**Product**
A hand-operated workhead, with its own chuck, for the table of a tool and cutter grinder. It holds drills, taps and countersinks for relief grinding, and indexes milling cutters.

**Who needs it and why**
Small toolrooms that own a grinder but send drills and taps out for sharpening.

**What it must do**
- Grip fluted tools from 4 to 45 mm. Drills up to 30 mm must be able to pass their shanks back into the head.
- Relieve tools with 1, 2, 3, 4 or 6 flutes.
- Give 12° of lip clearance on two-flute drills from 5 to 30 mm.
- Set point angles from 90° to 180°.
- Tilt at least 25° nose down and 15° nose up, for relief grinding and for indexing.
- Index cutters with 2, 3, 4, 6, 9, 12 or 18 teeth.

**Loads and duty**
- Grinding thrust of 50 N along the tool, 100 N on a careless infeed.
- Up to 30 turns a minute, with a hand force of 30 N at most.
- The feed returns by itself with a 2 kg tool at 25° nose down.
- Tightening torque at the chuck up to 20 N m.
- Abrasive dust all round; oiled by hand.

**Size and fit**
- At most 420 mm long and 15 kg.
- Spindle axis 110 to 140 mm above the table.
- Table: 12 mm T-slots to DIN 650, with a lip of 11 to 17 mm, and M10 T-bolts.
- Spare chucks: plain-back 100 mm, with a 72 mm recess and three M8 screws on an 84 mm circle.

**Volume and supply**
- 500 a year.
- We are a machine-tool accessory maker with general machining, grinding and assembly. Foundries, forges, moulders, sheet-metal shops, heat treaters, platers, spring makers and catalogue suppliers are within reach.

## Design

**What the wheel and the hand ask for**

The tool must turn and, once per flute, advance toward the wheel so that the heel is ground lower than the lip. Clearance at the lip is atan(lead / tool radius), with the lead in mm per radian. For 12°, a 5 mm drill needs 0.53 and a 30 mm drill 3.2. The lead must therefore be adjustable over a sixfold range.

The loads are small: 100 N of thrust, 30 N at the crank. The hard parts are the sliding spindle, the adjustable relief and the dust.

**One cam, and a pin for each flute**

A lobed cam for each flute count would mean five cams, and the spindle would have to come out at every change. I use one fixed ring cam around the spindle and screw one follower pin per flute into a flange that turns. Eight stations, at 0, 60, 90, 120, 180, 240, 270 and 300°, cover 1, 2, 3, 4 and 6 flutes.

The outer track rises 2.4 mm in 45° of approach, then 1.6 mm in 110° of relief up to the crest, and drops away. There is no top land, so each pin hands over to the next whatever their number. A second, inner track with its own ring of holes serves countersinks.

**Tilting the cam to set the relief**

The relief ramp alone leads 1.6 mm / 1.92 rad = 0.83 mm a radian. Fixed, that gives 18° on a 5 mm drill and 3° on a 30 mm one, so a fixed ramp loses.

I hinge the cam 42.5 mm below the spindle axis and push its top with an M6 screw 33.5 mm above it. One turn of the nut tilts the cam 1/76 rad, or 0.75°. At 270° on the 31.5 mm pin circle, the lead at 5° of tilt is 0.83 + 31.5 × tan 5° = 3.6. At 0.74° the other way it is 0.43. On a two-flute drill the lip is timed to that point. Two knurled nuts in a pocket on top of the housing set the screw and jam against opposite walls.

**A spindle that turns and slides**

Ball bearings would need a separate sliding quill. At 30 rpm a 45 mm journal runs at only 0.07 m/s, so a plain bore does both jobs. It is about 95 mm long with 0.03 mm of play. The spindle is C45, hollow at 33 mm, narrowing to 26 mm at the handwheel, where a Morse 3 shank still passes.

A return spring pulls the pins onto the cam. With 3 mm wire, a mean diameter of 53 mm and three coils, its rate is 81,500 × 3⁴ / (8 × 53³ × 3) = 1.85 N/mm. From a free length of 67 mm it gives about 60 N at the lowest point of the cam and 81 N at the highest crest. It stands on a ring that may turn on its oiled seat. Felt wipers at both ends of the bore are meant to keep the dust out.

**Holding fluted tools**

Collets would need a large set for 4 to 45 mm. Three jaws can drop into the flutes of a two-flute drill. Six jaws give three opposed pairs, so I use a six-jaw scroll chuck. A key turns any of three 9-tooth pinions, which drive 39 teeth on the scroll. The 4.5 mm spiral has a lead angle of about 1.5°, which locks itself. The jaw noses are bevelled so that six jaws close on a small drill.

The flange has a 72 mm register and three M8 screws on the 84 mm circle. Its raised step must be 71.5 mm across to carry the outer pins, and a 13 mm M8 head overlaps it by 71.5/2 − (84 − 13)/2 = 0.25 mm. At 0, 120 and 240° three outer pins would stand in line with the screws. The holes are therefore turned by 15° to lie between the pins, and the step is cut away to a 14 mm circle round each head. With a single pin and the cam at full tilt, heads on an 8.5 mm disc would reach 1.6 mm past the tip of the adjusting screw. The disc is 6.5 mm thick, which keeps them 0.4 mm short of it.

**Indexing on the same spindle**

The smallest count that divides by 2, 3, 4, 6, 9, 12 and 18 is 36. A drum behind the housing has 36 holes of 4 mm on a 68 mm circle, which leaves 1.9 mm between holes. A sprung plunger enters them.

The spindle must not fall back onto the cam meanwhile. With the cam set square, the spindle is pushed forward, and a knob with a dog point is screwed into a groove in the journal. The groove's flank then takes the spring and the cut. Tightened on the groove's floor, the knob locks rotation too.

**Two swivels on one column**

A fork with an arm on each side would be stiffer, but its near arm would leave no finger room beside the lock knob. One column behind the housing leaves that side open. The tilt axis crosses the spindle axis, so thrust along the tool hardly tries to turn the tilt joint. The swivel axis lies 37 mm behind, so 100 N gives it only 3.7 N m.

The swivel is clamped by an M12 nut. At 40 N m it presses with about 17 kN and holds some 70 N m at a friction of 0.15. The tilt has a hand lever: 200 N on 78 mm gives about 6.5 kN, which holds 25 N m on the rim of the tilt faces. The crank asks for 30 N × 0.21 m = 6.3 N m, and the chuck key, held level and turned with both hands, for up to 20. Both joints have degree scales that can be zeroed.

**Making 500 a year**

- Base, column, housing and handwheel are sand-cast iron, with draft, fillets and machining stock on the seats.
- Spindle, flange, drum and chuck body are turned from C45, with fits that belong together cut in one holding.
- Cam, pins, pinions and jaws are case-hardened 16MnCr5, since they rub under load. The scroll is 42CrMo4, nitrided without a quench so that the spiral stays true.
- Pointers are cut from aluminium sheet and rolled.
- Standard screws, dowels, oilers, rivets, the knob, the clamp lever and the T-bolts are bought. The T-bolts are 45 mm long: a 17 mm lip, 15 mm ear, 2 mm washer and 8.4 mm nut need 42.4.

**Order of assembly**

The column goes on the base with its scale and nut. The housing receives the front wiper, plunger, nuts, adjusting screw, cam and hinge bracket, and is clamped to the column. The chuck is built separately: jaws, scroll, pinions, retaining screws, cover. Flange, pins and chuck go on the spindle, which slides in from the front. Rear wiper, thrust ring, spring, drum, handwheel and knob follow.

**Check against the brief**

- Grip 4 to 45 mm: met; the jaws cover 3 to 50. Above 33 mm the tool sits in the jaws alone and must be short.
- Shanks of 30 mm drills: met, 33 mm bore.
- Flute counts: met; the eight stations cover 1, 2, 3, 4 and 6.
- Lip clearance of 12° from 5 to 30 mm: met at the lip, where the range is 4 to 33 mm. At full tilt the lead falls to 0.83 at the crest, so the heel gets less. A 45 mm drill reaches 9°.
- Point angles: met; 90 to 180° needs 45 to 90° at the swivel, which has no stop.
- Tilt: 25° down met, with about 27 mm left under the jaws at 45 mm grip and the spindle fully forward. 15° up is met for indexing but counts as missed for cranking until it is tried by hand. With the spindle axis at 125 mm only 11 mm would be left under the crank handle at 15°, which is no room for a hand; at 140 mm it is 11 + 15 = 26 mm. Fingers can still be caught between handle and table, so before release the trial must show whether the handle has to be shorter too; the model has it at its full 81 mm.
- Indexing: met, once the cam is set back to square; at full tilt it blocks the locking position. Play at plunger and hole, with the plunger's tilt in its bore, is 0.17 mm on a 34 mm radius, about 0.3°, until the knob is tightened.
- Thrust: met at both swivels. At the edge of a 45 mm tool, 100 N gives at most 100 × (0.037 + 0.0225) = 6.0 N m of the 70, and 2.3 of the 25 at the tilt; wear of cam and pins to be tested.
- Crank force: estimated at 20 N; to be tested.
- Return with a 2 kg tool: to be tested. Without friction, 60 N holds 14 kg at 25°, tool and sliding parts together.
- Tightening torque: to be tested. Near full opening some jaws hang on one tooth 2 mm high, with an estimated 540 MPa at 50 mm.
- Dust: to be tested.
- Oiling by hand: met, with one ball oiler for the spindle bore and one for the chuck.
- Length: met, 376 mm of the 420 from jaws to crank handle.
- Mass: estimated at 13 kg; to be weighed.
- Spindle height: 140 mm as drawn. That is the most allowed, so it is met only once the 28 mm of the base and the 112 mm of the column are toleranced downward only, and the housing's tilt spigot no lower than the axis of its bore. The model has no tolerances yet.
- T-slots: met; the 11.95 mm tenons and the M10 bolts, with heads 18 mm wide and 7 mm high, suit a 12 mm slot, and the bolts are long enough for the 17 mm lip.
- Spare chucks: met; recess, circle and M8 screws all fit, and our own chuck has the same M8 threads.
- Volume: the processes suit 500 a year.

One more trade-off: 0.03 mm of play in the bore lets the jaw tips rock by 0.015 + 0.03 × 130/95 = 0.056 mm to either side if the cut reverses.

design.py (build123d, millimetres) builds the pieces and their assembly, and ends with product, the parts list, where each made piece names the folder of its shop programs. Part 1 of 2:

FILE: design.py
"""Drill and tap relief grinding workhead with a six-jaw scroll chuck."""
from math import acos, ceil, cos, degrees, pi, radians, sin, sqrt, tan

from build123d import *

HEIGHT = 140  # spindle axis above the table; x = 0 is the tilt axis
OFFSET = 37  # the swivel axis and the tilt faces lie this far behind the spindle
PITCHES = {3: 0.5, 4: 0.7, 5: 0.8, 6: 1, 8: 1.25, 10: 1.5, 12: 1.75}
PLAY, FINE, TIGHT = 0.05, 0.03, 0.04  # on the diameter of a slip fit, a ground running fit and a press fit
DRAFT, LEAD_IN = 1.5, 0.6

# Base, for a table with 12 mm T-slots
BASE_L, BASE_R, EAR_W, FLANK_ANGLE, BASE_T, BASE_H = 148, 48, 26, 30, 15, 28
EAR_SLOT_W, EAR_SLOT_X = 12.5, 60
TENON_D, TENON_L, TENON_SEAT = 12, 8, (8, 4.5)
TENON_X, TENON_SINK, TENON_THREAD = 38, 4, 8
SPIGOT_D, BASE_SPIGOT_L, TILT_SPIGOT_L = 30, 8, 20
TILT_RELIEF = (46, 0.5)  # the tilt faces grip at their rim
BOLT_SINK_D, BOLT_SINK = 28, 9

# Scales: diameter, seat, width; one tick a degree
BASE_RING, TILT_RING = (88, 78, 12), (66, 56, 9.5)
RING_GAP = 0.2  # keeps a ring clear of the face that turns over it
RING_SCREW_Z, RING_SCREW_L = -6.5, 4  # a set screw opposite the pointer holds each ring where it was zeroed
TICK_DEPTH, TICK_L = 0.15, {10: 4.5, 5: 3.5, 1: 2.2}
POINTER_W, POINTER_H, POINTER_T, POINTER_NOSE, POINTER_HOLE, RIVET_PITCH = 19, 8, 0.8, (6, 2), 2.5, 12.6
RIVET_D, RIVET_HOLE, RIVET_L, RIVET_Z = 2, 1.9, 5, 5  # RIVET_Z: from the scale's edge

# Column; its origin is on the swivel face
FOOT_D, FOOT_RIM, FOOT_CROWN, PAD_D, PAD_Z = BASE_RING[0], 17.5, 19, 26, 19.5
TILT_Z, BOSS_D, BOSS_BACK, DOME_BACK, CLAMP_HOLE = HEIGHT - BASE_H, TILT_RING[0], 36.5, 42, 13
UPRIGHT = [(16.5, 40.5, 42), (26, 36, 39), (55, 32, 36.5), (TILT_Z, 30, 35)]  # height, half width, back
UPRIGHT_FRONT, NICHE_R, NICHE_BACK, NICHE_W, NICHE_TOP = 10.5, 40, 21, 54, 59

# Housing; its origin is where the spindle and tilt axes cross
FRONT, REAR, TOP, BOTTOM, HALF_W = -34.5, 67.5, 40, -35, 35
SHOULDER, RAIL_FOOT, RAIL_W = (28, 34.5), (20, 37), 36
BORE_D, SPRING_BORE, SPRING_SEAT = 45, 57, 61  # spring room
FELT_D, FELT_T, FELT_SQUEEZE, FELT_X = 49.5, 3, 0.25, FRONT + 1.5  # a wiper at each end of the bore
POCKET_X, POCKET_W, POCKET_R, POCKET_FLOOR = (-29.5, -8), 28, 4, 25.5
STUD_Z, STUD_HOLE, STUD_NOTCH_END = 33.5, 6.5, -3.5
PLUNGER_Z, PLUNGER_D, PLUNGER_SEAT = 34, 6, 13  # the spring's seat
SLOT_W, LEVER_X, STROKE, PARK_Y = 4, 48, 10, -7.5
SLOT_X = (LEVER_X - STROKE + 0.5, LEVER_X - 0.5)  # the lever's stem meets the slot's ends
OILER_AT, OILER, OIL_HOLE = (13, 10), (8, 10), 3  # depth and oil way
LOCK_X, LOCK_STUD, LOCK_DOG = 45, 22, (3.5, 3)  # the knob's stud ends in a dog point
TILT_THREAD, BRACKET_THREAD = 24, 8.3

# Cam; its origin is on its rear face, and its angles run from the top the way the spindle turns
CAM_X, CAM_D, CAM_SPLIT, CAM_BORE, CAM_T, LIFT = -35.5, 70, 58.5, 48, 6, 4  # track widths and bore
# A track is (angle, rise): return slope, low land, approach, and the relief ramp, which climbs to the crest and so serves any number of pins.
# Tilted by the nuts, the outer relief ramp leads 0.4 to 3.6 mm a radian: 12 degrees of clearance on drills of 4 to 33 mm, 16 on 3, 8 on 50.
OUTER_TRACK = [(0, LIFT), (35, 0), (205, 0), (250, 2.4), (360, LIFT)]  # drills and taps
INNER_TRACK = [(0, LIFT), (35, 0), (60, 0), (180, 2.6), (360, LIFT)]  # finer, for countersinks
LUG_W, LUG_END, LUG_R, HINGE_Z, DOWEL_D, CAM_TILT = 22, 48, 3.2, -42.5, 3, 5  # lug and greatest tilt
DOWEL_HOLE = DOWEL_D - 0.02  # reamed for a press fit
CROSS_PIN_Z, CROSS_SLOT_L, EYE_SLOT_W, EYE_SLOT_END, EYE_SLOT_FLOOR = 4, 13.5, 6.4, 8.2, 30
BRACKET_L, BRACKET_W, BRACKET_H, BRACKET_STEP, BRACKET_SCREWS = 44.5, 32, 13, 3, (-26, -13)
BRACKET_DOWELS, DOWEL_L = [(sum(BRACKET_SCREWS) / 2, y) for y in (-11, 11)], 10  # they square the hinge to the spindle
FORK_W = LUG_W + 0.2
FORK_DEPTH = CAM_T + (LUG_END + HINGE_Z) * sin(radians(CAM_TILT))  # the lug's heel stops here
STUD_L, STUD_EYE, STUD_THREAD = 38, 3.5, 27
NUT_D, NUT_AF, NUT_L = 14, 9, 10.5
KNURL_L, KNURL_LINES, KNURL_ANGLE, KNURL_DEPTH = 5.5, 30, 30, 0.2

# Spindle and what it carries
FLANGE_X, FLANGE_T, STEP_D, STEP_H, REGISTER_L = -71, 6.5, 71.5, 7, 3  # thin enough for the screw heads to clear the adjusting screw
NOSE_X = FLANGE_X + FLANGE_T + STEP_H
NOSE_D, NOSE_L, TAIL_D, THROUGH_D = 40, 16, 40, 33  # the bore takes a 32 mm drill with its Morse 4 shank
HUB_BORE, END_BORE, END_BORE_L = 34, 26, 22  # the thinner end passes a Morse 3 shank
JOURNAL_D, TAIL_SEAT, HUB_SEAT = (d - FINE for d in (BORE_D, TAIL_D, HUB_BORE))
# To index, the spindle is pushed forward and the knob's dog is screwed into a groove, whose front flank then takes the spring and the cut.
# The spindle turns there, off the cam and within the plunger's reach; tightened on the groove's floor, the knob locks it as well.
LOCK_GROOVE_D, LOCK_GROOVE_X, LOCK_GROOVE_W = 41, LOCK_X - LOCK_DOG[0] / 2, 9.2
STATIONS, PIN_RINGS = (0, 60, 90, 120, 180, 240, 270, 300), [(31.5, 0), (27, -15)]  # 1, 2, 3, 4 or 6 flutes
PIN_AF, PIN_HEX, PIN_H, PIN_SHANK, PIN_TIP_R, PIN_HOLE_DEPTH = 7, 2.5, 8.5, 5.5, 1.25, 7
PIN_CROWN, PIN_EDGE = 5, 0.5  # a crowned tip spreads the load on the cam
PIN_NECK, PIN_FLARE = (3.4, 5.5), 4
CLOCK = -5  # the chuck's angle from the top
DRUM_X, DRUM_D, DRUM_L, DRUM_TICK, DRUM_SCREW = 73, 85, 32, (7, 0.25), (30, 25)
INDEX_HOLES, INDEX_D, INDEX_DEPTH = 36, 4, 5
THRUST_D, THRUST_BORE, THRUST_T, DRUM_RECESS = SPRING_BORE - 0.2, BORE_D + 0.4, 4.5, 18.5  # the ring runs in the oil that leaves the bore
SPRING_X, FORWARD = SPRING_SEAT + THRUST_T, DRUM_X - REAR  # FORWARD: how far the spindle goes until the drum meets the housing
SPRING = (56, 3, DRUM_X + DRUM_RECESS - SPRING_X)  # outside, wire, fitted length
WHEEL_X, WHEEL_D, RIM_BORE, RIM_Z, HUB_D, HUB_L = DRUM_X + DRUM_L, 126, 92, (11.5, 25), 50, 17.5
SPINDLE_STEPS = [x - NOSE_X for x in (DRUM_X + DRUM_RECESS, WHEEL_X - 0.5, WHEEL_X + HUB_L)]
SPOKE_W, SPOKE_AT_HUB, SPOKE_AT_RIM, WHEEL_PARTING, WHEEL_STOCK = 22, (2, 16), (13, 23), 14.5, 2
HUB_SCREWS, HUB_SCREW_Z, HANDLE_R, RIM_EDGE = (0, 120), 7.3, 55.5, 1.2
HANDLE_FOOT, HANDLE_NECK, HANDLE_BELLY, HANDLE_L = 16, (12, 22), (22, 54), 81
HANDLE_SHANK, HANDLE_RELIEF = 12, (6.2, 2)
PLUNGER_X, PLUNGER_TIP, PLUNGER_NECK = 35, 3.5, (5, 8)
PLUNGER_L, PLUNGER_FITS = DRUM_X + PLUNGER_TIP - PLUNGER_X, (PLUNGER_D - 0.04, INDEX_D - 0.1)
PLUNGER_STEP = PLUNGER_L - PLUNGER_TIP - 0.5
PLUNGER_SPRING = (5.5, 0.5, PLUNGER_X - PLUNGER_SEAT)
LEVER_D, LEVER_STEM, LEVER_L = 5, 14.5, 29
LEVER_THREAD, LEVER_SOCKET = 3.5, 2.2  # above its thread the plain stem stands in the plunger and takes the bending

# Chuck; its origin is on its front face. The back is the 72 mm recess and 84 mm circle of a plain 100 chuck, with M8 screws
CHUCK_D, CHUCK_L, RECESS_D, BOLT_CIRCLE = 100, 50, 72, 84
REGISTER_D = RECESS_D - 0.02
CAVITY_D, CAVITY_Z, CHUCK_HUB_D, HUB_END, COVER_CIRCLE = 71.8, -10.2, 46, -39.5, 40
CHUCK_THREADS = {8: 12, 5: 13, 4: 8.5}  # depths for chuck, retaining and cover screws
JAWS, WAY_W, NECK_W, TONGUE, WAY_FLOOR = 6, 12, 7.5, (-2, -8), -13.5
JAW_ANGLES, PINION_ANGLES, BOLT_ANGLES = range(30, 360, 360 // JAWS), (60, 180, 300), (0, 120, 240)
BOLT_TURN = 15  # on the flange, brings the chuck screws between the outer follower pins
FACE_OILER_R, FACE_OILER = 23, (6, 6)
JAW_L, JAW_H, JAW_HEEL, JAW_TIP, JAW_LAND, JAW_NECK, JAW_TEETH = 37, 44, 12.5, 7.5, 1, 6.5, (-10, -12)
GRIP_D, CAPACITY = 24, (3, 50)
SCROLL_D, SCROLL_PITCH, RIB_W, RIB_START, RIB_ARCS, TOOTH_W = 71.5, 4.5, 2, 25.1, 14, 2.3  # the rib runs out at the rim
SCROLL_BORE = CHUCK_HUB_D + FINE  # ground to suit the hub that it goes on
RIB_STEP = SCROLL_PITCH / JAWS  # the spiral is drawn from six centres, one arc a jaw
RIB_TOP, RIB_ROOT, SCROLL_LAND, SCROLL_RECESS_D = 17.75, 15.75, 8, 51  # from the pinions' plane
TOOTH_RADII = (22, 36)  # a jaw tooth's outer and inner face
PINION_Z, PINION_D, PINION_END, PINION_SINK, SOCKET, SOCKET_DEPTH = -28, 20, 47.5, 25.5, 8, 9
MODULE, PINION_TEETH, SCROLL_TEETH, PRESSURE, BACKLASH = 1.75, 9, 39, 30, 0.2  # stub bevel teeth
PINION_R, SCROLL_R = MODULE * PINION_TEETH / 2, MODULE * SCROLL_TEETH / 2
ADDENDUM, DEDENDUM = 0.85 * MODULE, 1.05 * MODULE
PILOT_D, PILOT_END, PINION_FACE, PINION_NECK, GROOVE = 6, 17.5, (25.8, 34), (12.5, 36.3), (16, 3.8)
COVER_T, SLEEVE_D, NOTCH_W, NOTCH_FLOOR = 3, 50, 8, 7.5
RETAINER_HEAD, RETAINER_SINK, RETAINER_THREAD, RETAINER_TIP = (8, 3), (8.5, 3.5), 7.5, (3.5, 10.2)
RETAINER_SLOT, RELIEF = (1.2, 1.4), (3.9, 1.3)  # screwdriver slot, and the groove behind an M5 thread

# Accessories
KEY_AF = SOCKET - 0.15
KEY_D, KEY_L, KEY_NECK, KEY_TIP, KEY_BAR, KEY_BAR_Z = 14, 60, (11, 22.5), 10.5, (7, 112), 49
KEY_BAR_D = KEY_BAR[0] + 0.025  # pressed in
KEY_SPRING, KEY_COLLAR = (13, 0.8, 25), (11.5, 2)  # the last coil grips the collar, the others run free
T_HEAD_D, T_HEAD_W, T_HEAD_H = 24, 18, 7
T_BOLT_L = 45

UP, DOWN = (Align.CENTER, Align.CENTER, Align.MIN), (Align.CENTER, Align.CENTER, Align.MAX)
FLIP = Rot(180, 0, 0)


def polar(r, angle, *z):
    return (r * cos(radians(angle)), r * sin(radians(angle)), *z)


def rod(d, z0, z1, mode=Mode.ADD):
    with Locations((0, 0, min(z0, z1))):
        Cylinder(d / 2, abs(z1 - z0), align=UP, mode=mode)


def bore(d, z0, z1):
    rod(d, z0, z1, Mode.SUBTRACT)


def core(m):
    """Tap drill of a metric coarse thread."""
    return round(m - PITCHES[m] + 0.01, 1)


def tapped(m, depth):
    """A blind tapped hole under each current place, drilled two pitches deeper."""
    bore(m, 0, -depth)
    bore(core(m), 0, -depth - 2 * PITCHES[m])


def reamed(d, depth):
    """A blind reamed hole under each current place, drilled a little deeper."""
    bore(d, 0, -depth)
    bore(d - 0.2, 0, -depth - 1)


def spun(*corners, mode=Mode.ADD):
    """Revolves an outline of (diameter, z) corners about z."""
    with BuildSketch(Plane.XZ) as outline:
        Polygon(*[(d / 2, z) for d, z in corners], align=None)
    return revolve(outline.sketch, Axis.Z, mode=mode)


def mouth(d, z, way):
    """The lead-in of a bore that runs this way along z from each current place."""
    with Locations(facing((0, 0, z), (0, 0, way))):
        Cone(d / 2 + LEAD_IN, d / 2, LEAD_IN, align=UP, mode=Mode.SUBTRACT)


def rims(*circles):
    """The current part's edges that lie on these (diameter, z) circles about z."""
    return [e for e in edges().filter_by(GeomType.CIRCLE) for d, z in circles
            if abs(e.radius - d / 2) < 1e-4 and (e.arc_center - Vector(0, 0, z)).length < 1e-4]


def facing(point, way):
    return Location(Plane(point, z_dir=way))


def radial(r, angle, z):
    return facing(polar(r, angle, z), polar(1, angle, 0))


def rivet_places(d):
    """The two rivets of a pointer on a round face about z: the pointer looks along +x, its nose at z = 0."""
    return [radial(d / 2, side * degrees(RIVET_PITCH / d), RIVET_Z) for side in (-1, 1)]


SWIVEL_POINTER = Rot(0, 0, -90)  # on the column's foot
TILT_POINTER = Location(Plane((0, OFFSET, 0), x_dir=(0, 0, 1), z_dir=(0, -1, 0)))  # on the housing's boss


def base_plate(z0=0):
    """The cast lozenge with its draft."""
    with BuildPart() as plate:
        with BuildSketch(Plane.XY.offset(z0)) as outline:
            x, y = BASE_L / 2, EAR_W / 2
            apex = y + x * tan(radians(FLANK_ANGLE))
            Polygon((x, -y), (x, y), (0, apex), (-x, y), (-x, -y), (0, -apex), align=None)
            fillet(outline.vertices().group_by(Axis.X)[1], BASE_R)
            fillet(outline.vertices().filter_by(lambda v: abs(v.X) > x - 1), 2.5)
        extrude(amount=BASE_T - z0, taper=DRAFT)
        fillet(plate.edges().group_by(Axis.Z)[-1], 1.5)
    return plate.part


def make_base():
    ring_d, seat_d, ring_w = BASE_RING
    with BuildPart() as base:
        add(base_plate())
        rod(ring_d, BASE_T, BASE_H - ring_w)
        rod(seat_d - PLAY, BASE_T, BASE_H)
        rod(SPIGOT_D - PLAY, BASE_H, BASE_H + BASE_SPIGOT_L)
        chamfer(rims((SPIGOT_D - PLAY, BASE_H + BASE_SPIGOT_L)), LEAD_IN)
        with BuildSketch():
            with GridLocations(BASE_L + EAR_SLOT_X, 0, 2, 1):
                SlotCenterToCenter(BASE_L - EAR_SLOT_X, EAR_SLOT_W)
        extrude(amount=BASE_T, mode=Mode.SUBTRACT)
        bore(BOLT_SINK_D, 0, BOLT_SINK)
        bore(12, 0, BASE_H + BASE_SPIGOT_L)  # M12
        with Locations(*[facing((side * TENON_X, 0, TENON_SINK), (0, 0, -1)) for side in (-1, 1)]):
            bore(TENON_D, 0, TENON_SINK)
            tapped(4, TENON_THREAD)
    return base.part


def tick_length(degree):
    return next(length for every, length in TICK_L.items() if degree % every == 0)


def tick(length, depth):
    """A V-groove along z from each current place."""
    Box(depth * sqrt(2), depth * sqrt(2), abs(length), rotation=(0, 0, 45), align=UP if length > 0 else DOWN, mode=Mode.SUBTRACT)


def make_ring(d, seat, width):
    """A scale ring; its ticks start at the edge z = 0, which faces the pointer."""
    with BuildPart() as ring:
        rod(d, 0, RING_GAP - width)
        bore(seat, 0, -width)
        chamfer(rims((seat, RING_GAP - width)), LEAD_IN)
        with Locations(radial(0, 180, RING_SCREW_Z)):
            bore(3, 0, d)  # M3
        for length in TICK_L.values():
            with Locations(*[Rot(0, 0, a) * Pos(d / 2, 0) for a in range(360) if tick_length(a) == length]):
                tick(-length, TICK_DEPTH)
    return ring.part


def make_base_ring():
    return make_ring(*BASE_RING)


def make_tilt_ring():
    return make_ring(*TILT_RING)


def pointer_outline():
    """The flat pointer: x across, y from its nose."""
    w, (nose_w, nose_h) = POINTER_W / 2, POINTER_NOSE
    with BuildSketch() as flat:
        half = [(nose_w / 2, 0), (nose_w / 2, nose_h), (w, nose_h), (w, POINTER_H)]
        Polygon(*half, *[(-x, y) for x, y in half[::-1]], align=None)
        fillet(flat.vertices().filter_by(lambda v: v.Y > 0), 0.9)
    return flat.sketch


def make_pointer(d):
    with BuildPart() as pointer:
        rod(d + 2 * POINTER_T, 0, POINTER_H)
        bore(d, 0, POINTER_H)
        extrude(Plane.YZ * pointer_outline(), amount=d, dir=(1, 0, 0), mode=Mode.INTERSECT)
        with Locations(*rivet_places(d)):
            bore(POINTER_HOLE, -1, 2)
        with Locations((d / 2 + POINTER_T, 0, 0)):
            Box(0.6, 0.15, RIVET_Z + 1, align=UP, mode=Mode.SUBTRACT)
    return pointer.part


def make_swivel_pointer():
    return make_pointer(FOOT_D)


def make_tilt_pointer():
    return make_pointer(BOSS_D)


BOSS_AXIS = facing((0, 0, TILT_Z), (0, 1, 0))  # on the column, z runs back from the tilt face


def niche():
    """The hollow in the upright that clears the swivel nut."""
    with BuildPart() as hollow:
        with BuildSketch(Plane.XZ) as arch:
            Rectangle(NICHE_W, NICHE_TOP, align=(Align.CENTER, Align.MIN))
            fillet(arch.vertices().group_by(Axis.Y)[-1], NICHE_W / 2 - 5)
        extrude(amount=NICHE_R, both=True)
        with Locations((0, NICHE_BACK - NICHE_R)):
            rod(2 * NICHE_R, 0, NICHE_TOP, Mode.INTERSECT)
    return hollow.part


def column_casting():
    with BuildPart() as boss:
        spun((0, TILT_RING[2]), (BOSS_D, TILT_RING[2]), (BOSS_D, BOSS_BACK), (PAD_D - 2, DOME_BACK), (0, DOME_BACK))
        fillet(rims((BOSS_D, BOSS_BACK)), 2)
    with BuildPart() as upright:
        for z, half, back in UPRIGHT:
            with BuildSketch(Plane.XY.offset(z)):
                with BuildLine():
                    side = UPRIGHT_FRONT + half * tan(radians(DRAFT))
                    Polyline((-half, side), (0, UPRIGHT_FRONT), (half, side))
                    EllipticalCenterArc((0, side), half, back - side, start_angle=0, arc_size=180)
                make_face()
        loft()
        add(niche(), mode=Mode.SUBTRACT)
    with BuildPart() as casting:
        spun((0, 0), (FOOT_D, 0), (FOOT_D, FOOT_RIM), (0, FOOT_CROWN))
        fillet(rims((FOOT_D, FOOT_RIM)), 2)
        add([upright.part, BOSS_AXIS * boss.part])
        for z in (FOOT_CROWN, NICHE_TOP):
            fillet(casting.edges().sort_by_distance((0, NICHE_BACK, z))[0], 2)
    return casting.part


def make_column():
    with BuildPart() as column:
        add(column_casting())
        rod(PAD_D, FOOT_RIM, PAD_Z)
        bore(SPIGOT_D, 0, BASE_SPIGOT_L + 1)
        mouth(SPIGOT_D, 0, 1)
        bore(CLAMP_HOLE, 0, PAD_Z)
        with Locations(BOSS_AXIS):
            rod(TILT_RING[1] - PLAY, 0, TILT_RING[2])
            bore(TILT_RELIEF[0], 0, TILT_RELIEF[1])
            bore(SPIGOT_D, 0, TILT_SPIGOT_L + 1)
            mouth(SPIGOT_D, TILT_RELIEF[1], 1)
            bore(CLAMP_HOLE, 0, DOME_BACK)
        with Locations(*[SWIVEL_POINTER * place for place in rivet_places(FOOT_D)]):
            bore(RIVET_HOLE, 1, -RIVET_L)
    return column.part


def housing_section():
    """Barrelled sides and a raised top rail."""
    with BuildSketch(Plane.YZ) as section:
        with BuildLine():
            side = ThreePointArc((SHOULDER[0], BOTTOM), (HALF_W, 0), SHOULDER)
            Polyline(side @ 1, RAIL_FOOT, (RAIL_W / 2, TOP), (0, TOP))
            Line((0, BOTTOM), side @ 0)
            mirror(about=Plane.YZ)
        make_face()
        fillet(section.vertices().filter_by(lambda v: v.Y > 0 and abs(v.X) > 1), 1.5)
    return section.sketch


TILT_FACE = facing((0, OFFSET, 0), (0, 1, 0))  # on the housing


def make_housing():
    pocket_l, pocket_x = POCKET_X[1] - POCKET_X[0], sum(POCKET_X) / 2
    with BuildPart() as housing:
        extrude(Pos(FRONT, 0) * housing_section(), amount=REAR - FRONT, dir=(1, 0, 0))
        with Locations(TILT_FACE):
            rod(BOSS_D, -OFFSET, 0)
            rod(SPIGOT_D - PLAY, 0, TILT_SPIGOT_L)
        chamfer(housing.faces().sort_by(Axis.Y)[-1].edges(), LEAD_IN)
        with Locations(TILT_FACE * Pos(0, 0, TILT_SPIGOT_L)):
            tapped(12, TILT_THREAD)
        with Locations(Plane.YZ):
            bore(BORE_D, FRONT, REAR)
            bore(SPRING_BORE, SPRING_SEAT, REAR)
            bore(FELT_D, FELT_X, FELT_X + FELT_T)
            mouth(BORE_D, FRONT, 1)
            mouth(BORE_D, SPRING_SEAT, -1)
        with Locations(Plane.YZ * Pos(0, PLUNGER_Z, REAR)):
            reamed(PLUNGER_D, REAR - PLUNGER_SEAT - 1)
        with Locations(Plane.YZ * Pos(0, STUD_Z)):
            bore(STUD_HOLE, FRONT, pocket_x)
        with BuildSketch(Plane.XY.offset(TOP)):  # pocket for the adjusting nuts
            with Locations((pocket_x, 0)):
                RectangleRounded(pocket_l, POCKET_W, POCKET_R)
        extrude(amount=POCKET_FLOOR - TOP, mode=Mode.SUBTRACT)
        with BuildSketch(Plane.XY.offset(TOP)):
            SlotCenterPoint((POCKET_X[1] - 2, 0), (STUD_NOTCH_END - STUD_HOLE / 2, 0), STUD_HOLE)
        extrude(amount=STUD_Z - STUD_HOLE / 2 - TOP, mode=Mode.SUBTRACT)
        with BuildSketch(Plane.XY.offset(TOP)):  # L-slot for the plunger's lever
            SlotCenterPoint((sum(SLOT_X) / 2, 0), (SLOT_X[1], 0), SLOT_W)
            SlotCenterPoint((SLOT_X[0], PARK_Y / 2), (SLOT_X[0], 0), SLOT_W)
        extrude(amount=PLUNGER_Z - TOP, mode=Mode.SUBTRACT)
        with Locations((*OILER_AT, TOP)):
            reamed(*OILER)
            bore(OIL_HOLE, 0, -TOP)
        with Locations(facing((LOCK_X, -HALF_W, 0), (0, -1, 0))):
            bore(5, 0, -HALF_W)  # M5
        with Locations(*[facing((x, 0, BOTTOM), (0, 0, -1)) for x in BRACKET_SCREWS]):
            tapped(5, BRACKET_THREAD)
        with Locations(*[facing((x, y, BOTTOM), (0, 0, -1)) for x, y in BRACKET_DOWELS]):
            reamed(DOWEL_D + FINE, DOWEL_L / 2 + 0.5)
        with Locations(*[TILT_POINTER * place for place in rivet_places(BOSS_D)]):
            bore(RIVET_HOLE, 1, -RIVET_L)
    return housing.part


def cam_outline():
    with BuildSketch() as outline:
        Circle(CAM_D / 2)
        Rectangle(LUG_END, LUG_W, align=(Align.MAX, Align.CENTER))
        fillet(outline.vertices().filter_by(lambda v: -LUG_END + 1 < v.X < 0), LUG_R)
    return outline.sketch


def cam_track(track, d0, d1):
    """Helical ramps between two diameters."""
    with BuildPart() as ramps:
        for (a0, h0), (a1, h1) in zip(track, track[1:]):
            if h0 or h1:
                lines = [Edge.make_spline([polar(r, a0 + (a1 - a0) * t / 12, CAM_T + h0 + (h1 - h0) * t / 12) for t in range(13)])
                         for r in (d0 / 2 - 1, d1 / 2 + 1)]
                add(Solid.extrude(Face.make_surface_from_curves(*lines), (0, 0, -LIFT - 1)))
        spun((d0, 0), (d1, 0), (d1, CAM_T + LIFT + 1), (d0, CAM_T + LIFT + 1), mode=Mode.INTERSECT)
    return ramps.part


def make_cam():
    with BuildPart() as cam:
        extrude(cam_outline(), amount=CAM_T)
        add([cam_track(OUTER_TRACK, CAM_SPLIT, CAM_D), cam_track(INNER_TRACK, CAM_BORE, CAM_SPLIT)])
        bore(CAM_BORE, 0, CAM_T)
        with Locations(facing((HINGE_Z, 0, CAM_T / 2), (0, 1, 0))):
            bore(DOWEL_D + FINE, -LUG_W, LUG_W)
        with BuildSketch(Plane.YZ.offset(EYE_SLOT_FLOOR)):  # open seat for the adjusting screw and its cross pin
            SlotCenterPoint((0, 0), (0, EYE_SLOT_END - EYE_SLOT_W / 2), EYE_SLOT_W)
            with Locations((0, CROSS_PIN_Z)):
                SlotOverall(CROSS_SLOT_L, DOWEL_D + 0.1)
        extrude(amount=6, mode=Mode.SUBTRACT)
    return cam.part


def make_bracket():
    """Its origin is the middle of its top front edge."""
    front = CAM_X - CAM_T
    with BuildPart() as bracket:
        Box(BRACKET_L, BRACKET_W, BRACKET_H, align=(Align.MIN, Align.CENTER, Align.MAX))
        Box(2 * FORK_DEPTH, FORK_W, BRACKET_H, align=DOWN, mode=Mode.SUBTRACT)
        Box(2 * FORK_DEPTH, BRACKET_W, BRACKET_STEP, align=DOWN, mode=Mode.SUBTRACT)
        with Locations(facing((CAM_T / 2, 0, HINGE_Z - BOTTOM), (0, 1, 0))):
            bore(DOWEL_HOLE, -BRACKET_W, BRACKET_W)
        with Locations(*[(x - front, 0) for x in BRACKET_SCREWS]):
            bore(5.5, 0, -BRACKET_H)
        with Locations(*[(x - front, y) for x, y in BRACKET_DOWELS]):
            reamed(DOWEL_HOLE, DOWEL_L / 2 + 0.5)
    return bracket.part


def make_adjusting_screw():
    with BuildPart() as screw:
        rod(6, -STUD_EYE, STUD_L - STUD_EYE)  # M6
        fillet(rims((6, -STUD_EYE), (6, STUD_L - STUD_EYE)), 2)
        with Locations(Plane.XZ):
            bore(DOWEL_HOLE, -4, 4)
    return screw.part


def nut_blank():
    with BuildPart() as nut:
        rod(NUT_D, 0, KNURL_L)
        with BuildSketch():
            RegularPolygon(NUT_AF / 2, 6, major_radius=False)
        extrude(amount=NUT_L)
        chamfer(rims((NUT_D, 0), (NUT_D, KNURL_L)), 0.5)
        bore(6, 0, NUT_L)  # M6
    return nut.part


def make_adjusting_nut():
    with BuildPart() as nut:
        add(nut_blank())
        for hand in (1, -1):  # diamond knurl
            with PolarLocations(NUT_D / 2, KNURL_LINES), Locations(Pos(0, 0, KNURL_L / 2) * Rot(hand * KNURL_ANGLE, 0, 0)):
                Box(KNURL_DEPTH * sqrt(2), KNURL_DEPTH * sqrt(2), 1.5 * KNURL_L, rotation=(0, 0, 45), mode=Mode.SUBTRACT)
    return nut.part


def make_spindle():
    """Its origin is the shoulder that the flange is pressed against."""
    step, hub, end = SPINDLE_STEPS
    with BuildPart() as spindle:
        rod(NOSE_D + TIGHT, -NOSE_L, 0)
        rod(JOURNAL_D, 0, step)
        rod(TAIL_SEAT, step, hub)
        rod(HUB_SEAT, hub, end)
        chamfer(rims((NOSE_D + TIGHT, -NOSE_L), (JOURNAL_D, step), (TAIL_SEAT, hub), (HUB_SEAT, end)), 0.8)
        groove = LOCK_GROOVE_X - NOSE_X
        spun((LOCK_GROOVE_D, groove), (BORE_D, groove), (BORE_D, groove + LOCK_GROOVE_W), (LOCK_GROOVE_D, groove + LOCK_GROOVE_W), mode=Mode.SUBTRACT)
        bore(END_BORE, -NOSE_L, end)
        bore(THROUGH_D, -NOSE_L, end - END_BORE_L)
    return spindle.part


def pin_holes():
    return [polar(r, a + turn) for r, turn in PIN_RINGS for a in STATIONS]


def make_flange():
    top = FLANGE_T + STEP_H
    with BuildPart() as flange:
        rod(REGISTER_D, -REGISTER_L, 0)
        rod(CHUCK_D, 0, FLANGE_T)
        rod(STEP_D, FLANGE_T, top)
        bore(NOSE_D, -REGISTER_L, top)
        chamfer(rims((REGISTER_D, -REGISTER_L), (CHUCK_D, 0), (CHUCK_D, FLANGE_T), (STEP_D, top), (NOSE_D, top)), 0.6)
        with PolarLocations(BOLT_CIRCLE / 2, len(BOLT_ANGLES), BOLT_TURN):
            bore(9, 0, FLANGE_T)
            bore(14, FLANGE_T, top)  # room for an M8 head beside the step
        with Locations(*[(x, y, top) for x, y in pin_holes()]):
            tapped(5, PIN_HOLE_DEPTH)
    return flange.part


def crown(r):
    """How far a follower pin's tip has fallen away at this radius."""
    return PIN_CROWN - sqrt(PIN_CROWN ** 2 - r ** 2)


def make_follower_pin():
    corners, (neck_d, neck_l), edge = PIN_AF / 2 / cos(pi / 6), RELIEF, (PIN_TIP_R, PIN_H - crown(PIN_TIP_R))
    shoulder, waist = (corners, PIN_HEX - 0.3), (PIN_NECK[0] / 2, PIN_NECK[1])
    with BuildPart() as pin:
        with BuildSketch(Plane.XZ) as outline:
            with BuildLine():
                Polyline((0, PIN_H), (0, -PIN_SHANK), (2, -PIN_SHANK), (2.5, 0.5 - PIN_SHANK), (2.5, -neck_l), (neck_d / 2, -neck_l),  # M5
                         (neck_d / 2, 0), (corners, 0), shoulder)
                RadiusArc(shoulder, waist, PIN_FLARE)
                Line(waist, edge)
                RadiusArc(edge, (0, PIN_H), -PIN_CROWN)
            make_face()
            fillet(outline.vertices().sort_by_distance(edge)[0], PIN_EDGE)
        revolve(axis=Axis.Z)
        with BuildSketch():
            RegularPolygon(PIN_AF / 2, 6, major_radius=False)
        extrude(amount=PIN_H + 1, both=True, mode=Mode.INTERSECT)
    return pin.part


def make_spring(outside, wire, length):
    with BuildPart() as spring:
        rod(outside, 0, length)
        bore(outside - 2 * wire, 0, length)
    return spring.part


def make_thrust_ring():
    with BuildPart() as ring:
        rod(THRUST_D, 0, THRUST_T)
        chamfer(rims((THRUST_D, 0), (THRUST_D, THRUST_T)), 0.5)
        bore(THRUST_BORE, 0, THRUST_T)
        bore(FELT_D, 0, FELT_T)
    return ring.part


def make_wiper():
    with BuildPart() as wiper:
        rod(FELT_D, 0, FELT_T)
        bore(BORE_D - 2 * FELT_SQUEEZE, 0, FELT_T)
    return wiper.part


def make_drum():
    with BuildPart() as drum:
        rod(DRUM_D, 0, DRUM_L)
        bore(TAIL_D, 0, DRUM_L)
        bore(SPRING_BORE, 0, DRUM_RECESS)
        chamfer(rims((DRUM_D, 0), (DRUM_D, DRUM_L), (SPRING_BORE, 0), (TAIL_D, DRUM_RECESS)), 0.5)
        with Locations(FLIP), PolarLocations(PLUNGER_Z, INDEX_HOLES):
            reamed(INDEX_D, INDEX_DEPTH)
        with PolarLocations(DRUM_D / 2, INDEX_HOLES):
            tick(*DRUM_TICK)
        with Locations(radial(0, *DRUM_SCREW)):
            bore(8, 0, DRUM_D)  # M8
    return drum.part


def wheel_casting():
    """Hub, rim and three dished spokes, with turning stock, drafted both ways from the parting."""
    rough, front, back, hub = WHEEL_D + 2 * WHEEL_STOCK, RIM_Z[0] - WHEEL_STOCK, RIM_Z[1] + WHEEL_STOCK, HUB_L + WHEEL_STOCK
    with BuildPart() as wheel:
        spun((0, -WHEEL_STOCK), (HUB_D - 3, -WHEEL_STOCK), (HUB_D, SPOKE_AT_HUB[0]), (RIM_BORE, SPOKE_AT_RIM[0]), (RIM_BORE + 2, front),
             (rough, front), (rough + 1, WHEEL_PARTING), (rough, back), (RIM_BORE + 2, back), (RIM_BORE, SPOKE_AT_RIM[1]),
             (HUB_D, SPOKE_AT_HUB[1]), (HUB_D - 3, hub), (0, hub))
        with BuildSketch(Plane.XY.offset(WHEEL_PARTING)) as windows:
            Circle(RIM_BORE / 2 - 1)
            Circle(HUB_D / 2 + 0.5, mode=Mode.SUBTRACT)
            with PolarLocations(RIM_BORE / 2, 3, 60):
                Rectangle(RIM_BORE, SPOKE_W, mode=Mode.SUBTRACT)
            fillet(windows.vertices(), 4)
        for way in (1, -1):
            extrude(windows.sketch, amount=way * 18, taper=-3, mode=Mode.SUBTRACT)
    return wheel.part


def make_handwheel():
    with BuildPart() as wheel:
        add(wheel_casting())
        spun((0, 0), (RIM_BORE - 2, 0), (RIM_BORE - 2, RIM_Z[0]), (WHEEL_D, RIM_Z[0]), (WHEEL_D, RIM_Z[1]), (HUB_D + 1, RIM_Z[1]),
             (HUB_D + 1, HUB_L), (0, HUB_L), mode=Mode.INTERSECT)
        fillet(rims((WHEEL_D, RIM_Z[0]), (WHEEL_D, RIM_Z[1])), RIM_EDGE)
        bore(HUB_BORE, 0, HUB_L)
        with Locations(*[radial(0, a, HUB_SCREW_Z) for a in HUB_SCREWS]):
            bore(8, 0, HUB_D / 2 + 3)  # M8
        with Locations((-HANDLE_R, 0)):
            bore(8, *RIM_Z)  # M8
    return wheel.part


def make_handle():
    neck, belly = (Vector(d / 2, z) for d, z in (HANDLE_NECK, HANDLE_BELLY))
    foot, waist, tip = (HANDLE_FOOT / 2, 0), (neck + belly) / 2, (1.5, HANDLE_L - 0.6)
    with BuildPart() as handle:
        with BuildSketch(Plane.XZ):
            with BuildLine():
                for start, end, way in [(neck, foot, -1), (neck, waist, 1), (belly, waist, -1), (belly, tip, 1)]:
                    TangentArc(start, end, tangent=(0, way))
                Polyline(tip, (0.6, HANDLE_L), (0, HANDLE_L), (0, 0), foot)
            make_face()
        revolve(axis=Axis.Z)
        rod(HANDLE_RELIEF[0], 0, -HANDLE_SHANK)
        rod(8, -HANDLE_RELIEF[1], -HANDLE_SHANK)  # M8
        chamfer(rims((8, -HANDLE_SHANK)), 1)
    return handle.part


def make_plunger():
    (neck_d, neck_l), (body_d, tip_d) = PLUNGER_NECK, PLUNGER_FITS
    with BuildPart() as plunger:
        rod(body_d, 0, PLUNGER_STEP - neck_l)
        rod(neck_d, 0, PLUNGER_STEP)
        rod(tip_d, 0, PLUNGER_L)
        chamfer(rims((body_d, 0), (tip_d, PLUNGER_L)), 0.5)
        with Locations(radial(0, 0, LEVER_X - PLUNGER_X)):
            bore(3, -PLUNGER_D, PLUNGER_D)  # M3
    return plunger.part


def make_plunger_lever():
    with BuildPart() as lever:
        rod(3, 0, LEVER_STEM)  # M3
        rod(LEVER_D, LEVER_STEM, LEVER_L)
        fillet(rims((LEVER_D, LEVER_L)), 1.5)
        chamfer(rims((LEVER_D, LEVER_STEM), (3, 0)), 0.5)
    return lever.part


def make_chuck_body():
    with BuildPart() as body:
        rod(CHUCK_D, 0, -CHUCK_L)
        chamfer(rims((CHUCK_D, 0), (CHUCK_D, -CHUCK_L)), 0.8)
        bore(THROUGH_D, 0, -CHUCK_L)
        bore(RECESS_D, HUB_END, -CHUCK_L)
        spun((CHUCK_HUB_D, CAVITY_Z), (CAVITY_D, CAVITY_Z), (CAVITY_D, HUB_END), (CHUCK_HUB_D, HUB_END), mode=Mode.SUBTRACT)
        chamfer(rims((CHUCK_HUB_D, HUB_END)), LEAD_IN)
        with PolarLocations(CHUCK_D / 2, JAWS, JAW_ANGLES[0]):  # jaw ways
            for width, z0, z1 in [(WAY_W, 0, TONGUE[0]), (NECK_W, *TONGUE), (WAY_W, TONGUE[1], WAY_FLOOR)]:
                with Locations((0, 0, z0)):
                    Box(CHUCK_D - THROUGH_D + 4, width, z0 - z1, align=DOWN, mode=Mode.SUBTRACT)
        with Locations(*[radial(0, a, PINION_Z) for a in PINION_ANGLES]):
            bore(PILOT_D, 0, CHUCK_D / 2)
            bore(PINION_D, SCROLL_R - 2, CHUCK_D / 2)
            with Locations((0, 0, CHUCK_D / 2)):
                Cone(0, PINION_SINK / 2, PINION_SINK / 2, align=DOWN, mode=Mode.SUBTRACT)
        with Locations(*[facing(polar(BOLT_CIRCLE / 2, a, -CHUCK_L), (0, 0, -1)) for a in PINION_ANGLES]):
            bore(RETAINER_SINK[0], 0, -RETAINER_SINK[1])
            tapped(5, CHUCK_THREADS[5])
        with Locations(*[facing(polar(BOLT_CIRCLE / 2, a - BOLT_TURN, -CHUCK_L), (0, 0, -1)) for a in BOLT_ANGLES]):  # the chuck faces the flange
            tapped(8, CHUCK_THREADS[8])
        with Locations(*[facing(polar(COVER_CIRCLE / 2, a, HUB_END), (0, 0, -1)) for a in BOLT_ANGLES]):
            tapped(4, CHUCK_THREADS[4])
        with Locations((FACE_OILER_R, 0)):
            reamed(*FACE_OILER)
            bore(OIL_HOLE, 0, CAVITY_Z - 1)
    return body.part


def spiral(aside=0, first=0, last=RIB_ARCS):
    """Arcs along the middle of the scroll's rib, or beside it: (start, end, radius)."""
    arcs, span = [], 360 / JAWS
    for k in range(int(first), ceil(last)):
        centre, r = Vector(polar(RIB_STEP, span * (k + 0.5) + 90)), RIB_START + k * RIB_STEP + aside
        arcs.append((centre + polar(r, span * max(k, first)), centre + polar(r, span * min(k + 1, last)), r))
    return arcs


def bevel_gaps(gap, apex_distance):
    """A tooth gap, drawn at the pitch circle, tapers toward the cones' apex at the origin."""
    return Solid.make_loft([scale(gap, size / apex_distance, about=(0, 0, 0), mode=Mode.PRIVATE).face().outer_wire()
                            for size in (PINION_FACE[0] - 1.5, PINION_FACE[1] + 2)], ruled=True)


def scroll_blank():
    slope = (PINION_R - ADDENDUM) / SCROLL_R / 2
    with BuildPart() as blank:
        spun((SCROLL_BORE, RIB_TOP), (SCROLL_D, RIB_TOP), (SCROLL_D, slope * SCROLL_D), (SCROLL_RECESS_D, slope * SCROLL_RECESS_D),
             (SCROLL_RECESS_D, SCROLL_LAND), (SCROLL_BORE, SCROLL_LAND))
    return blank.part


def half_gap(depth):
    """Of the scroll's straight-sided teeth, at a depth under the pitch circle."""
    return MODULE * pi / 4 + BACKLASH / 2 - depth * tan(radians(PRESSURE))


def make_scroll():
    """Its origin is the apex of the bevel cones."""
    with BuildSketch(Plane.YZ.offset(SCROLL_R)) as gap:
        Polygon(*[(side * half_gap(way * DEDENDUM), PINION_R + way * DEDENDUM) for side, way in [(-1, -1), (1, -1), (1, 1), (-1, 1)]], align=None)
    gaps = bevel_gaps(gap.sketch, SCROLL_R)
    with BuildPart() as scroll:
        add(scroll_blank())
        bore(SCROLL_D, RIB_ROOT, RIB_TOP)
        with BuildSketch(Plane.XY.offset(RIB_ROOT)):
            with BuildLine():
                inner, outer = spiral(-RIB_W / 2), spiral(RIB_W / 2)
                for start, end, r in inner + outer:
                    RadiusArc(start, end, -r)
                RadiusArc(inner[0][0], outer[0][0], -RIB_W / 2 - 1e-6)
                RadiusArc(outer[-1][1], inner[-1][1], -RIB_W / 2 - 1e-6)
            make_face()
            Circle(SCROLL_D / 2, mode=Mode.INTERSECT)
        extrude(amount=RIB_TOP - RIB_ROOT, dir=(0, 0, 1))
        with PolarLocations(0, SCROLL_TEETH, PINION_ANGLES[0]):
            add(gaps, mode=Mode.SUBTRACT)
    return scroll.part


def pinion_blank():
    slope = 2 * (PINION_R + ADDENDUM) / SCROLL_R
    (toe, heel), (neck_d, head), groove = PINION_FACE, PINION_NECK, BOLT_CIRCLE / 2
    with BuildPart() as blank:
        rod(PILOT_D - PLAY, PILOT_END, toe)
        spun((0, toe), (slope * toe, toe), (slope * heel, heel), (neck_d, heel), (neck_d, head), (0, head))
        rod(PINION_D - PLAY, head, groove - GROOVE[1] / 2)
        rod(GROOVE[0], head, PINION_END)
        rod(PINION_D - PLAY, groove + GROOVE[1] / 2, PINION_END)
        chamfer(rims((PILOT_D - PLAY, PILOT_END), (PINION_D - PLAY, PINION_END)), 0.6)
    return blank.part


def make_pinion():
    """Its origin is the apex of the bevel cones."""
    base_r = PINION_R * cos(radians(PRESSURE))
    involute = lambda r: tan(acos(base_r / r)) - acos(base_r / r)
    half = lambda r: degrees(pi / 2 / PINION_TEETH - involute(PINION_R) + involute(r))
    root, tip = PINION_R - DEDENDUM, PINION_R + ADDENDUM + 0.2
    with BuildSketch(Plane.XY.offset(SCROLL_R)) as gap:
        with BuildLine():
            flanks = [Spline([polar(r, side * half(r)) for r in (base_r + (tip - base_r) * (k / 5) ** 2 for k in range(6))]) for side in (-1, 1)]
            Polyline(flanks[0] @ 0, polar(root, -half(base_r)), polar(root, half(base_r)), flanks[1] @ 0)
            Polyline(flanks[0] @ 1, (tip + 0.5, 0), flanks[1] @ 1)
        make_face()
    gaps = bevel_gaps(gap.sketch, SCROLL_R)
    with BuildPart() as pinion:
        add(pinion_blank())
        with PolarLocations(0, PINION_TEETH):
            add(gaps, mode=Mode.SUBTRACT)
        with Locations((0, 0, PINION_END)):
            Box(SOCKET, SOCKET, SOCKET_DEPTH, align=DOWN, mode=Mode.SUBTRACT)  # 8 mm key square
            bore(SOCKET + 0.2, 0, -SOCKET_DEPTH - 1.5)
    return pinion.part


def jaw_gaps(number):
    """Where the middle of the rib crosses this jaw, from its gripping land; each jaw's lie a sixth of a pitch further out."""
    first = (RIB_START + (number - 1) * RIB_STEP - GRIP_D / 2) % SCROLL_PITCH
    return [first + k * SCROLL_PITCH for k in range(-1, int(JAW_L / SCROLL_PITCH) + 1)]


def jaw_teeth(number):
    """The middles of the whole teeth."""
    return [x for gap in jaw_gaps(number) if 2 < (x := gap + SCROLL_PITCH / 2) < JAW_L - 2]


def make_jaw(number):
    half, lead = (WAY_W - PLAY) / 2, SCROLL_PITCH / (2 * pi)
    nose = (half - JAW_LAND / 2) / tan(pi / JAWS)
    with BuildPart() as jaw:
        with BuildSketch(Plane.XZ):
            Polygon((0, JAW_TEETH[0]), (JAW_L, JAW_TEETH[0]), (JAW_L, JAW_HEEL), (JAW_TIP, JAW_H), (0, JAW_H), align=None)
        extrude(amount=half, both=True)
        with BuildSketch(Plane.XY.offset(JAW_TEETH[0])):
            for x in jaw_teeth(number)[::-1]:
                for r, face, mode in zip(TOOTH_RADII, (x + TOOTH_W / 2, x - TOOTH_W / 2), (Mode.ADD, Mode.SUBTRACT)):
                    with Locations((face - r, lead)):
                        Circle(r, mode=mode)
        extrude(amount=JAW_TEETH[1] - JAW_TEETH[0])
        with BuildSketch():  # the bevelled nose lets six jaws close on a small drill
            Polygon((0, -JAW_LAND / 2), (nose, -half), (JAW_L, -half), (JAW_L, half), (nose, half), (0, JAW_LAND / 2), align=None)
        extrude(amount=JAW_H, both=True, mode=Mode.INTERSECT)
        with Locations(*[(0, side * (JAW_NECK / 2 + 2), sum(TONGUE) / 2) for side in (-1, 1)]):
            Box(2 * JAW_L, 4, TONGUE[0] - TONGUE[1] + FINE, mode=Mode.SUBTRACT)
    return jaw.part


def make_cover():
    """Its sleeve keeps the scroll in; its origin is on the hub's end."""
    sleeve = PINION_Z + SCROLL_LAND - HUB_END - 2 * PLAY
    with BuildPart() as cover:
        rod(RECESS_D - 0.2, -COVER_T, 0)
        rod(SLEEVE_D, 0, sleeve)
        bore(CHUCK_HUB_D + 0.2, 0, sleeve)
        bore(THROUGH_D, -COVER_T, 0)
        with Locations(*[Rot(0, 0, a) * Pos(SLEEVE_D / 2, 0, NOTCH_FLOOR) for a in PINION_ANGLES]):
            Box(10, NOTCH_W, sleeve, align=UP, mode=Mode.SUBTRACT)
        with PolarLocations(COVER_CIRCLE / 2, len(BOLT_ANGLES)):
            bore(4.5, -COVER_T, 0)
    return cover.part


def make_retaining_screw():
    with BuildPart() as screw:
        rod(RETAINER_HEAD[0], 0, RETAINER_HEAD[1])
        spun((0, 0), (RELIEF[0], 0), (RELIEF[0], -RELIEF[1]), (5, -RELIEF[1]), (5, 0.75 - RETAINER_THREAD), (RETAINER_TIP[0], -RETAINER_THREAD),  # M5
             (RETAINER_TIP[0], -RETAINER_TIP[1]), (0, -RETAINER_TIP[1]))
        with Locations((0, 0, RETAINER_HEAD[1])):
            Box(RETAINER_HEAD[0], *RETAINER_SLOT, align=DOWN, mode=Mode.SUBTRACT)
    return screw.part


def make_key():
    with BuildPart() as key:
        rod(KEY_NECK[0], 0, KEY_NECK[1])
        collar = KEY_NECK[1] - KEY_COLLAR[1]
        spun((0, collar - 2), (KEY_NECK[0], collar - 2), (KEY_COLLAR[0], collar), (KEY_COLLAR[0], KEY_NECK[1]), (0, KEY_NECK[1]))
        rod(KEY_D, KEY_NECK[1], KEY_L)
        chamfer(rims((KEY_D, KEY_L), (KEY_NECK[0], 0)), 0.6)
        with PolarLocations(KEY_AF / 2 + 2, 4):
            Box(4, KEY_D, KEY_TIP, align=UP, mode=Mode.SUBTRACT)
        with Locations(radial(0, 90, KEY_BAR_Z)):
            bore(KEY_BAR[0], -KEY_D, KEY_D)
    return key.part


def make_key_bar():
    d, half = KEY_BAR_D, KEY_BAR[1] / 2
    with BuildPart() as bar:
        rod(d, -half, half)
        chamfer(rims((d, -half), (d, half)), 1)
    return bar.part


def make_tenon():
    d = TENON_D - PLAY
    with BuildPart() as tenon:
        rod(d, 0, TENON_L)
        chamfer(rims((d, 0), (d, TENON_L)), 0.5)
        bore(4.5, 0, TENON_L)
        bore(TENON_SEAT[0], TENON_L - TENON_SEAT[1], TENON_L)
    return tenon.part


# Bought parts
def hexagon(af, z0, z1, mode=Mode.ADD):
    with BuildSketch(Plane.XY.offset(z0)) as outline:
        RegularPolygon(af / 2, 6, major_radius=False)
    extrude(outline.sketch, amount=z1 - z0, mode=mode)


def make_cap_screw(m, length):
    head, key = {4: (7, 3), 5: (8.5, 4), 8: (13, 6)}[m]
    with BuildPart() as screw:
        rod(m, -length, 0)
        rod(head, 0, m)
        chamfer(rims((head, m), (m, -length)), 0.1 * m)
        hexagon(key, 0.45 * m, m, Mode.SUBTRACT)
    return screw.part


def make_set_screw(m, length):
    with BuildPart() as screw:
        rod(m, -length, 0)
        chamfer(rims((m, -length)), PITCHES[m] / 2)
        hexagon(m / 2, -0.4 * m, 0, Mode.SUBTRACT)
    return screw.part

def make_nut(m, af, height, shank=0):
    """A hexagon nut or, with a shank, a bolt."""
    with BuildPart() as nut:
        hexagon(af, 0, height)
        spun((0, 0), (af, 0), (1.2 * af, 0.08 * af), (1.2 * af, height - 0.08 * af), (af, height), (0, height), mode=Mode.INTERSECT)
        rod(m, -shank, height, Mode.ADD if shank else Mode.SUBTRACT)
    return nut.part


def make_washer(hole, d, thickness):
    with BuildPart() as washer:
        rod(d, 0, thickness)
        bore(hole, 0, thickness)
    return washer.part


def make_t_bolt():
    """M10, for a 12 mm T-slot."""
    with BuildPart() as bolt:
        rod(T_HEAD_D, -T_HEAD_H, 0)
        rod(10, 0, T_BOLT_L)
        chamfer(rims((T_HEAD_D, -T_HEAD_H), (10, T_BOLT_L)), 1)
        Box(T_HEAD_D + 2, T_HEAD_W, 3 * T_BOLT_L, mode=Mode.INTERSECT)
    return bolt.part


def make_dowel(length):
    with BuildPart() as dowel:
        rod(DOWEL_D, 0, length)
        chamfer(rims((DOWEL_D, 0), (DOWEL_D, length)), 0.3)
    return dowel.part


def make_oiler(d, length):
    """Its thin shell is sold oversize, for a reamed hole."""
    with BuildPart() as oiler:
        rod(d + 0.02, -length, 0)
        bore(0.4 * d, -0.15 * d, 0)
        with Locations((0, 0, -0.25 * d)):
            Sphere(0.23 * d)
    return oiler.part


def make_rivet():
    with BuildPart() as rivet:
        rod(3.6, 0, 1.3)
        fillet(rims((3.6, 1.3)), 1.2)
        rod(RIVET_D, -RIVET_L, 0)
    return rivet.part


def make_knob():
    with BuildPart() as knob:
        rod(13, 0, 5)
        rod(20, 5, 13.5)
        fillet(rims((20, 13.5), (20, 5)), 1.5)
        with PolarLocations(11.2, 16):
            bore(3.6, 0, 13.5)
        rod(5, LOCK_DOG[1] - LOCK_STUD, 0)  # M5
        rod(LOCK_DOG[0], -LOCK_STUD, 0)
    return knob.part


def make_clamp_lever():
    with BuildPart() as lever:
        spun((0, -45), (12, -45), (12, 0), (17.5, 0), (17.5, 10.5), (23, 10.5), (23.5, 27), (24.5, 27), (20.5, 37), (12, 37), (12, 41), (0, 41))  # M12
        hexagon(5, 38, 41, Mode.SUBTRACT)
        for x, z, width, depth in [(6, 29, 16, 13), (78, 55, 13, 8)]:  # arm
            with BuildSketch(Plane.YZ.offset(x)):
                with Locations((0, z)):
                    RectangleRounded(width, depth, 3)
        loft()
    return lever.part


def on_axis(x, angle=0, r=0):
    """A place about the spindle: z runs to the handwheel, and angles from the top toward the operator."""
    return Location(Plane((x, 0, HEIGHT), x_dir=(0, 0, 1), z_dir=(1, 0, 0))) * Rot(0, 0, angle) * Pos(r, 0)


def fall_back(angle, tilt):
    """How far the spring draws the spindle back before the higher of two pins, one at this angle, meets the tilted cam."""
    def height(a):
        rise = next(h0 + (h1 - h0) * (a - a0) / (a1 - a0) for (a0, h0), (a1, h1) in zip(OUTER_TRACK, OUTER_TRACK[1:]) if a <= a1)
        return CAM_T + rise + (polar(PIN_RINGS[0][0], a)[0] - HINGE_Z) * tan(radians(tilt))
    contact = max(height((angle + pin + degrees(k / 10 / PIN_RINGS[0][0])) % 360) - crown(k / 10) for pin in (0, 180) for k in range(-10, 11))
    return round(CAM_X - NOSE_X - PIN_H - contact - 0.02, 2)


if __name__ == "__main__":
    head, base = Pos(0, 0, HEIGHT), Pos(0, OFFSET)
    column = base * Pos(0, 0, BASE_H)
    chuck = on_axis(FLANGE_X - CHUCK_L, CLOCK) * FLIP
    wheel = on_axis(WHEEL_X, CLOCK)
    stud_x, hinge_x = CAM_X - CROSS_PIN_Z, CAM_X - CAM_T / 2
    base_ring, tilt_ring = base * Pos(0, 0, BASE_H - RING_GAP) * SWIVEL_POINTER, head * TILT_POINTER * Pos(0, 0, -RING_GAP)
    rivets = [column * SWIVEL_POINTER * p for p in rivet_places(FOOT_D)] + [head * TILT_POINTER * p for p in rivet_places(BOSS_D)]
    key = Pos(82, 6, KEY_D / 2) * Rot(90, 0, 0) * Rot(0, 0, 90)
    t_bolts, tenons = [Pos(x, -62, T_HEAD_H) for x in (-120, -92)], [Pos(x, -28) for x in (34, 50)]
    pin, pinion, retainer, nut, rivet = make_follower_pin(), make_pinion(), make_retaining_screw(), make_adjusting_nut(), make_rivet()
    m12_washer, t_bolt, tenon = make_washer(13, 24, 2.5), make_t_bolt(), make_tenon()
    assembly = Compound(children=[
        base * make_base(),  # Base-1
        base_ring * make_base_ring(),  # Swivel scale-1
        base * Pos(0, 0, BOLT_SINK) * FLIP * make_nut(12, 18, 7.5, 55),  # Swivel bolt-1
        column * make_column(),  # Column-1
        column * Pos(0, 0, PAD_Z) * m12_washer,  # Clamp washer-1
        column * Pos(0, 0, PAD_Z + 2.5) * make_nut(12, 18, 10.8),  # Swivel nut-1
        column * SWIVEL_POINTER * make_swivel_pointer(),  # Swivel pointer-1
        tilt_ring * make_tilt_ring(),  # Tilt scale-1
        *[place * radial((ring[1] - PLAY) / 2 + RING_SCREW_L, 180, RING_SCREW_Z) * make_set_screw(3, RING_SCREW_L) for place, ring in [(base_ring, BASE_RING), (tilt_ring, TILT_RING)]],  # Scale screw
        head * TILT_POINTER * make_tilt_pointer(),  # Tilt pointer-1
        *[place * Pos(0, 0, POINTER_T) * rivet for place in rivets],  # Rivet
        column * BOSS_AXIS * Pos(0, 0, DOME_BACK) * m12_washer,  # Clamp washer-2
        Location(Plane((0, OFFSET + DOME_BACK + 2.5, HEIGHT), x_dir=(0.07, 0, -1), z_dir=(0, 1, 0))) * make_clamp_lever(),  # Clamp lever-1
        head * make_housing(),  # Housing-1
        head * Pos(*OILER_AT, TOP) * make_oiler(*OILER),  # Spindle oiler-1
        on_axis(CAM_X) * FLIP * make_cam(),  # Cam-1
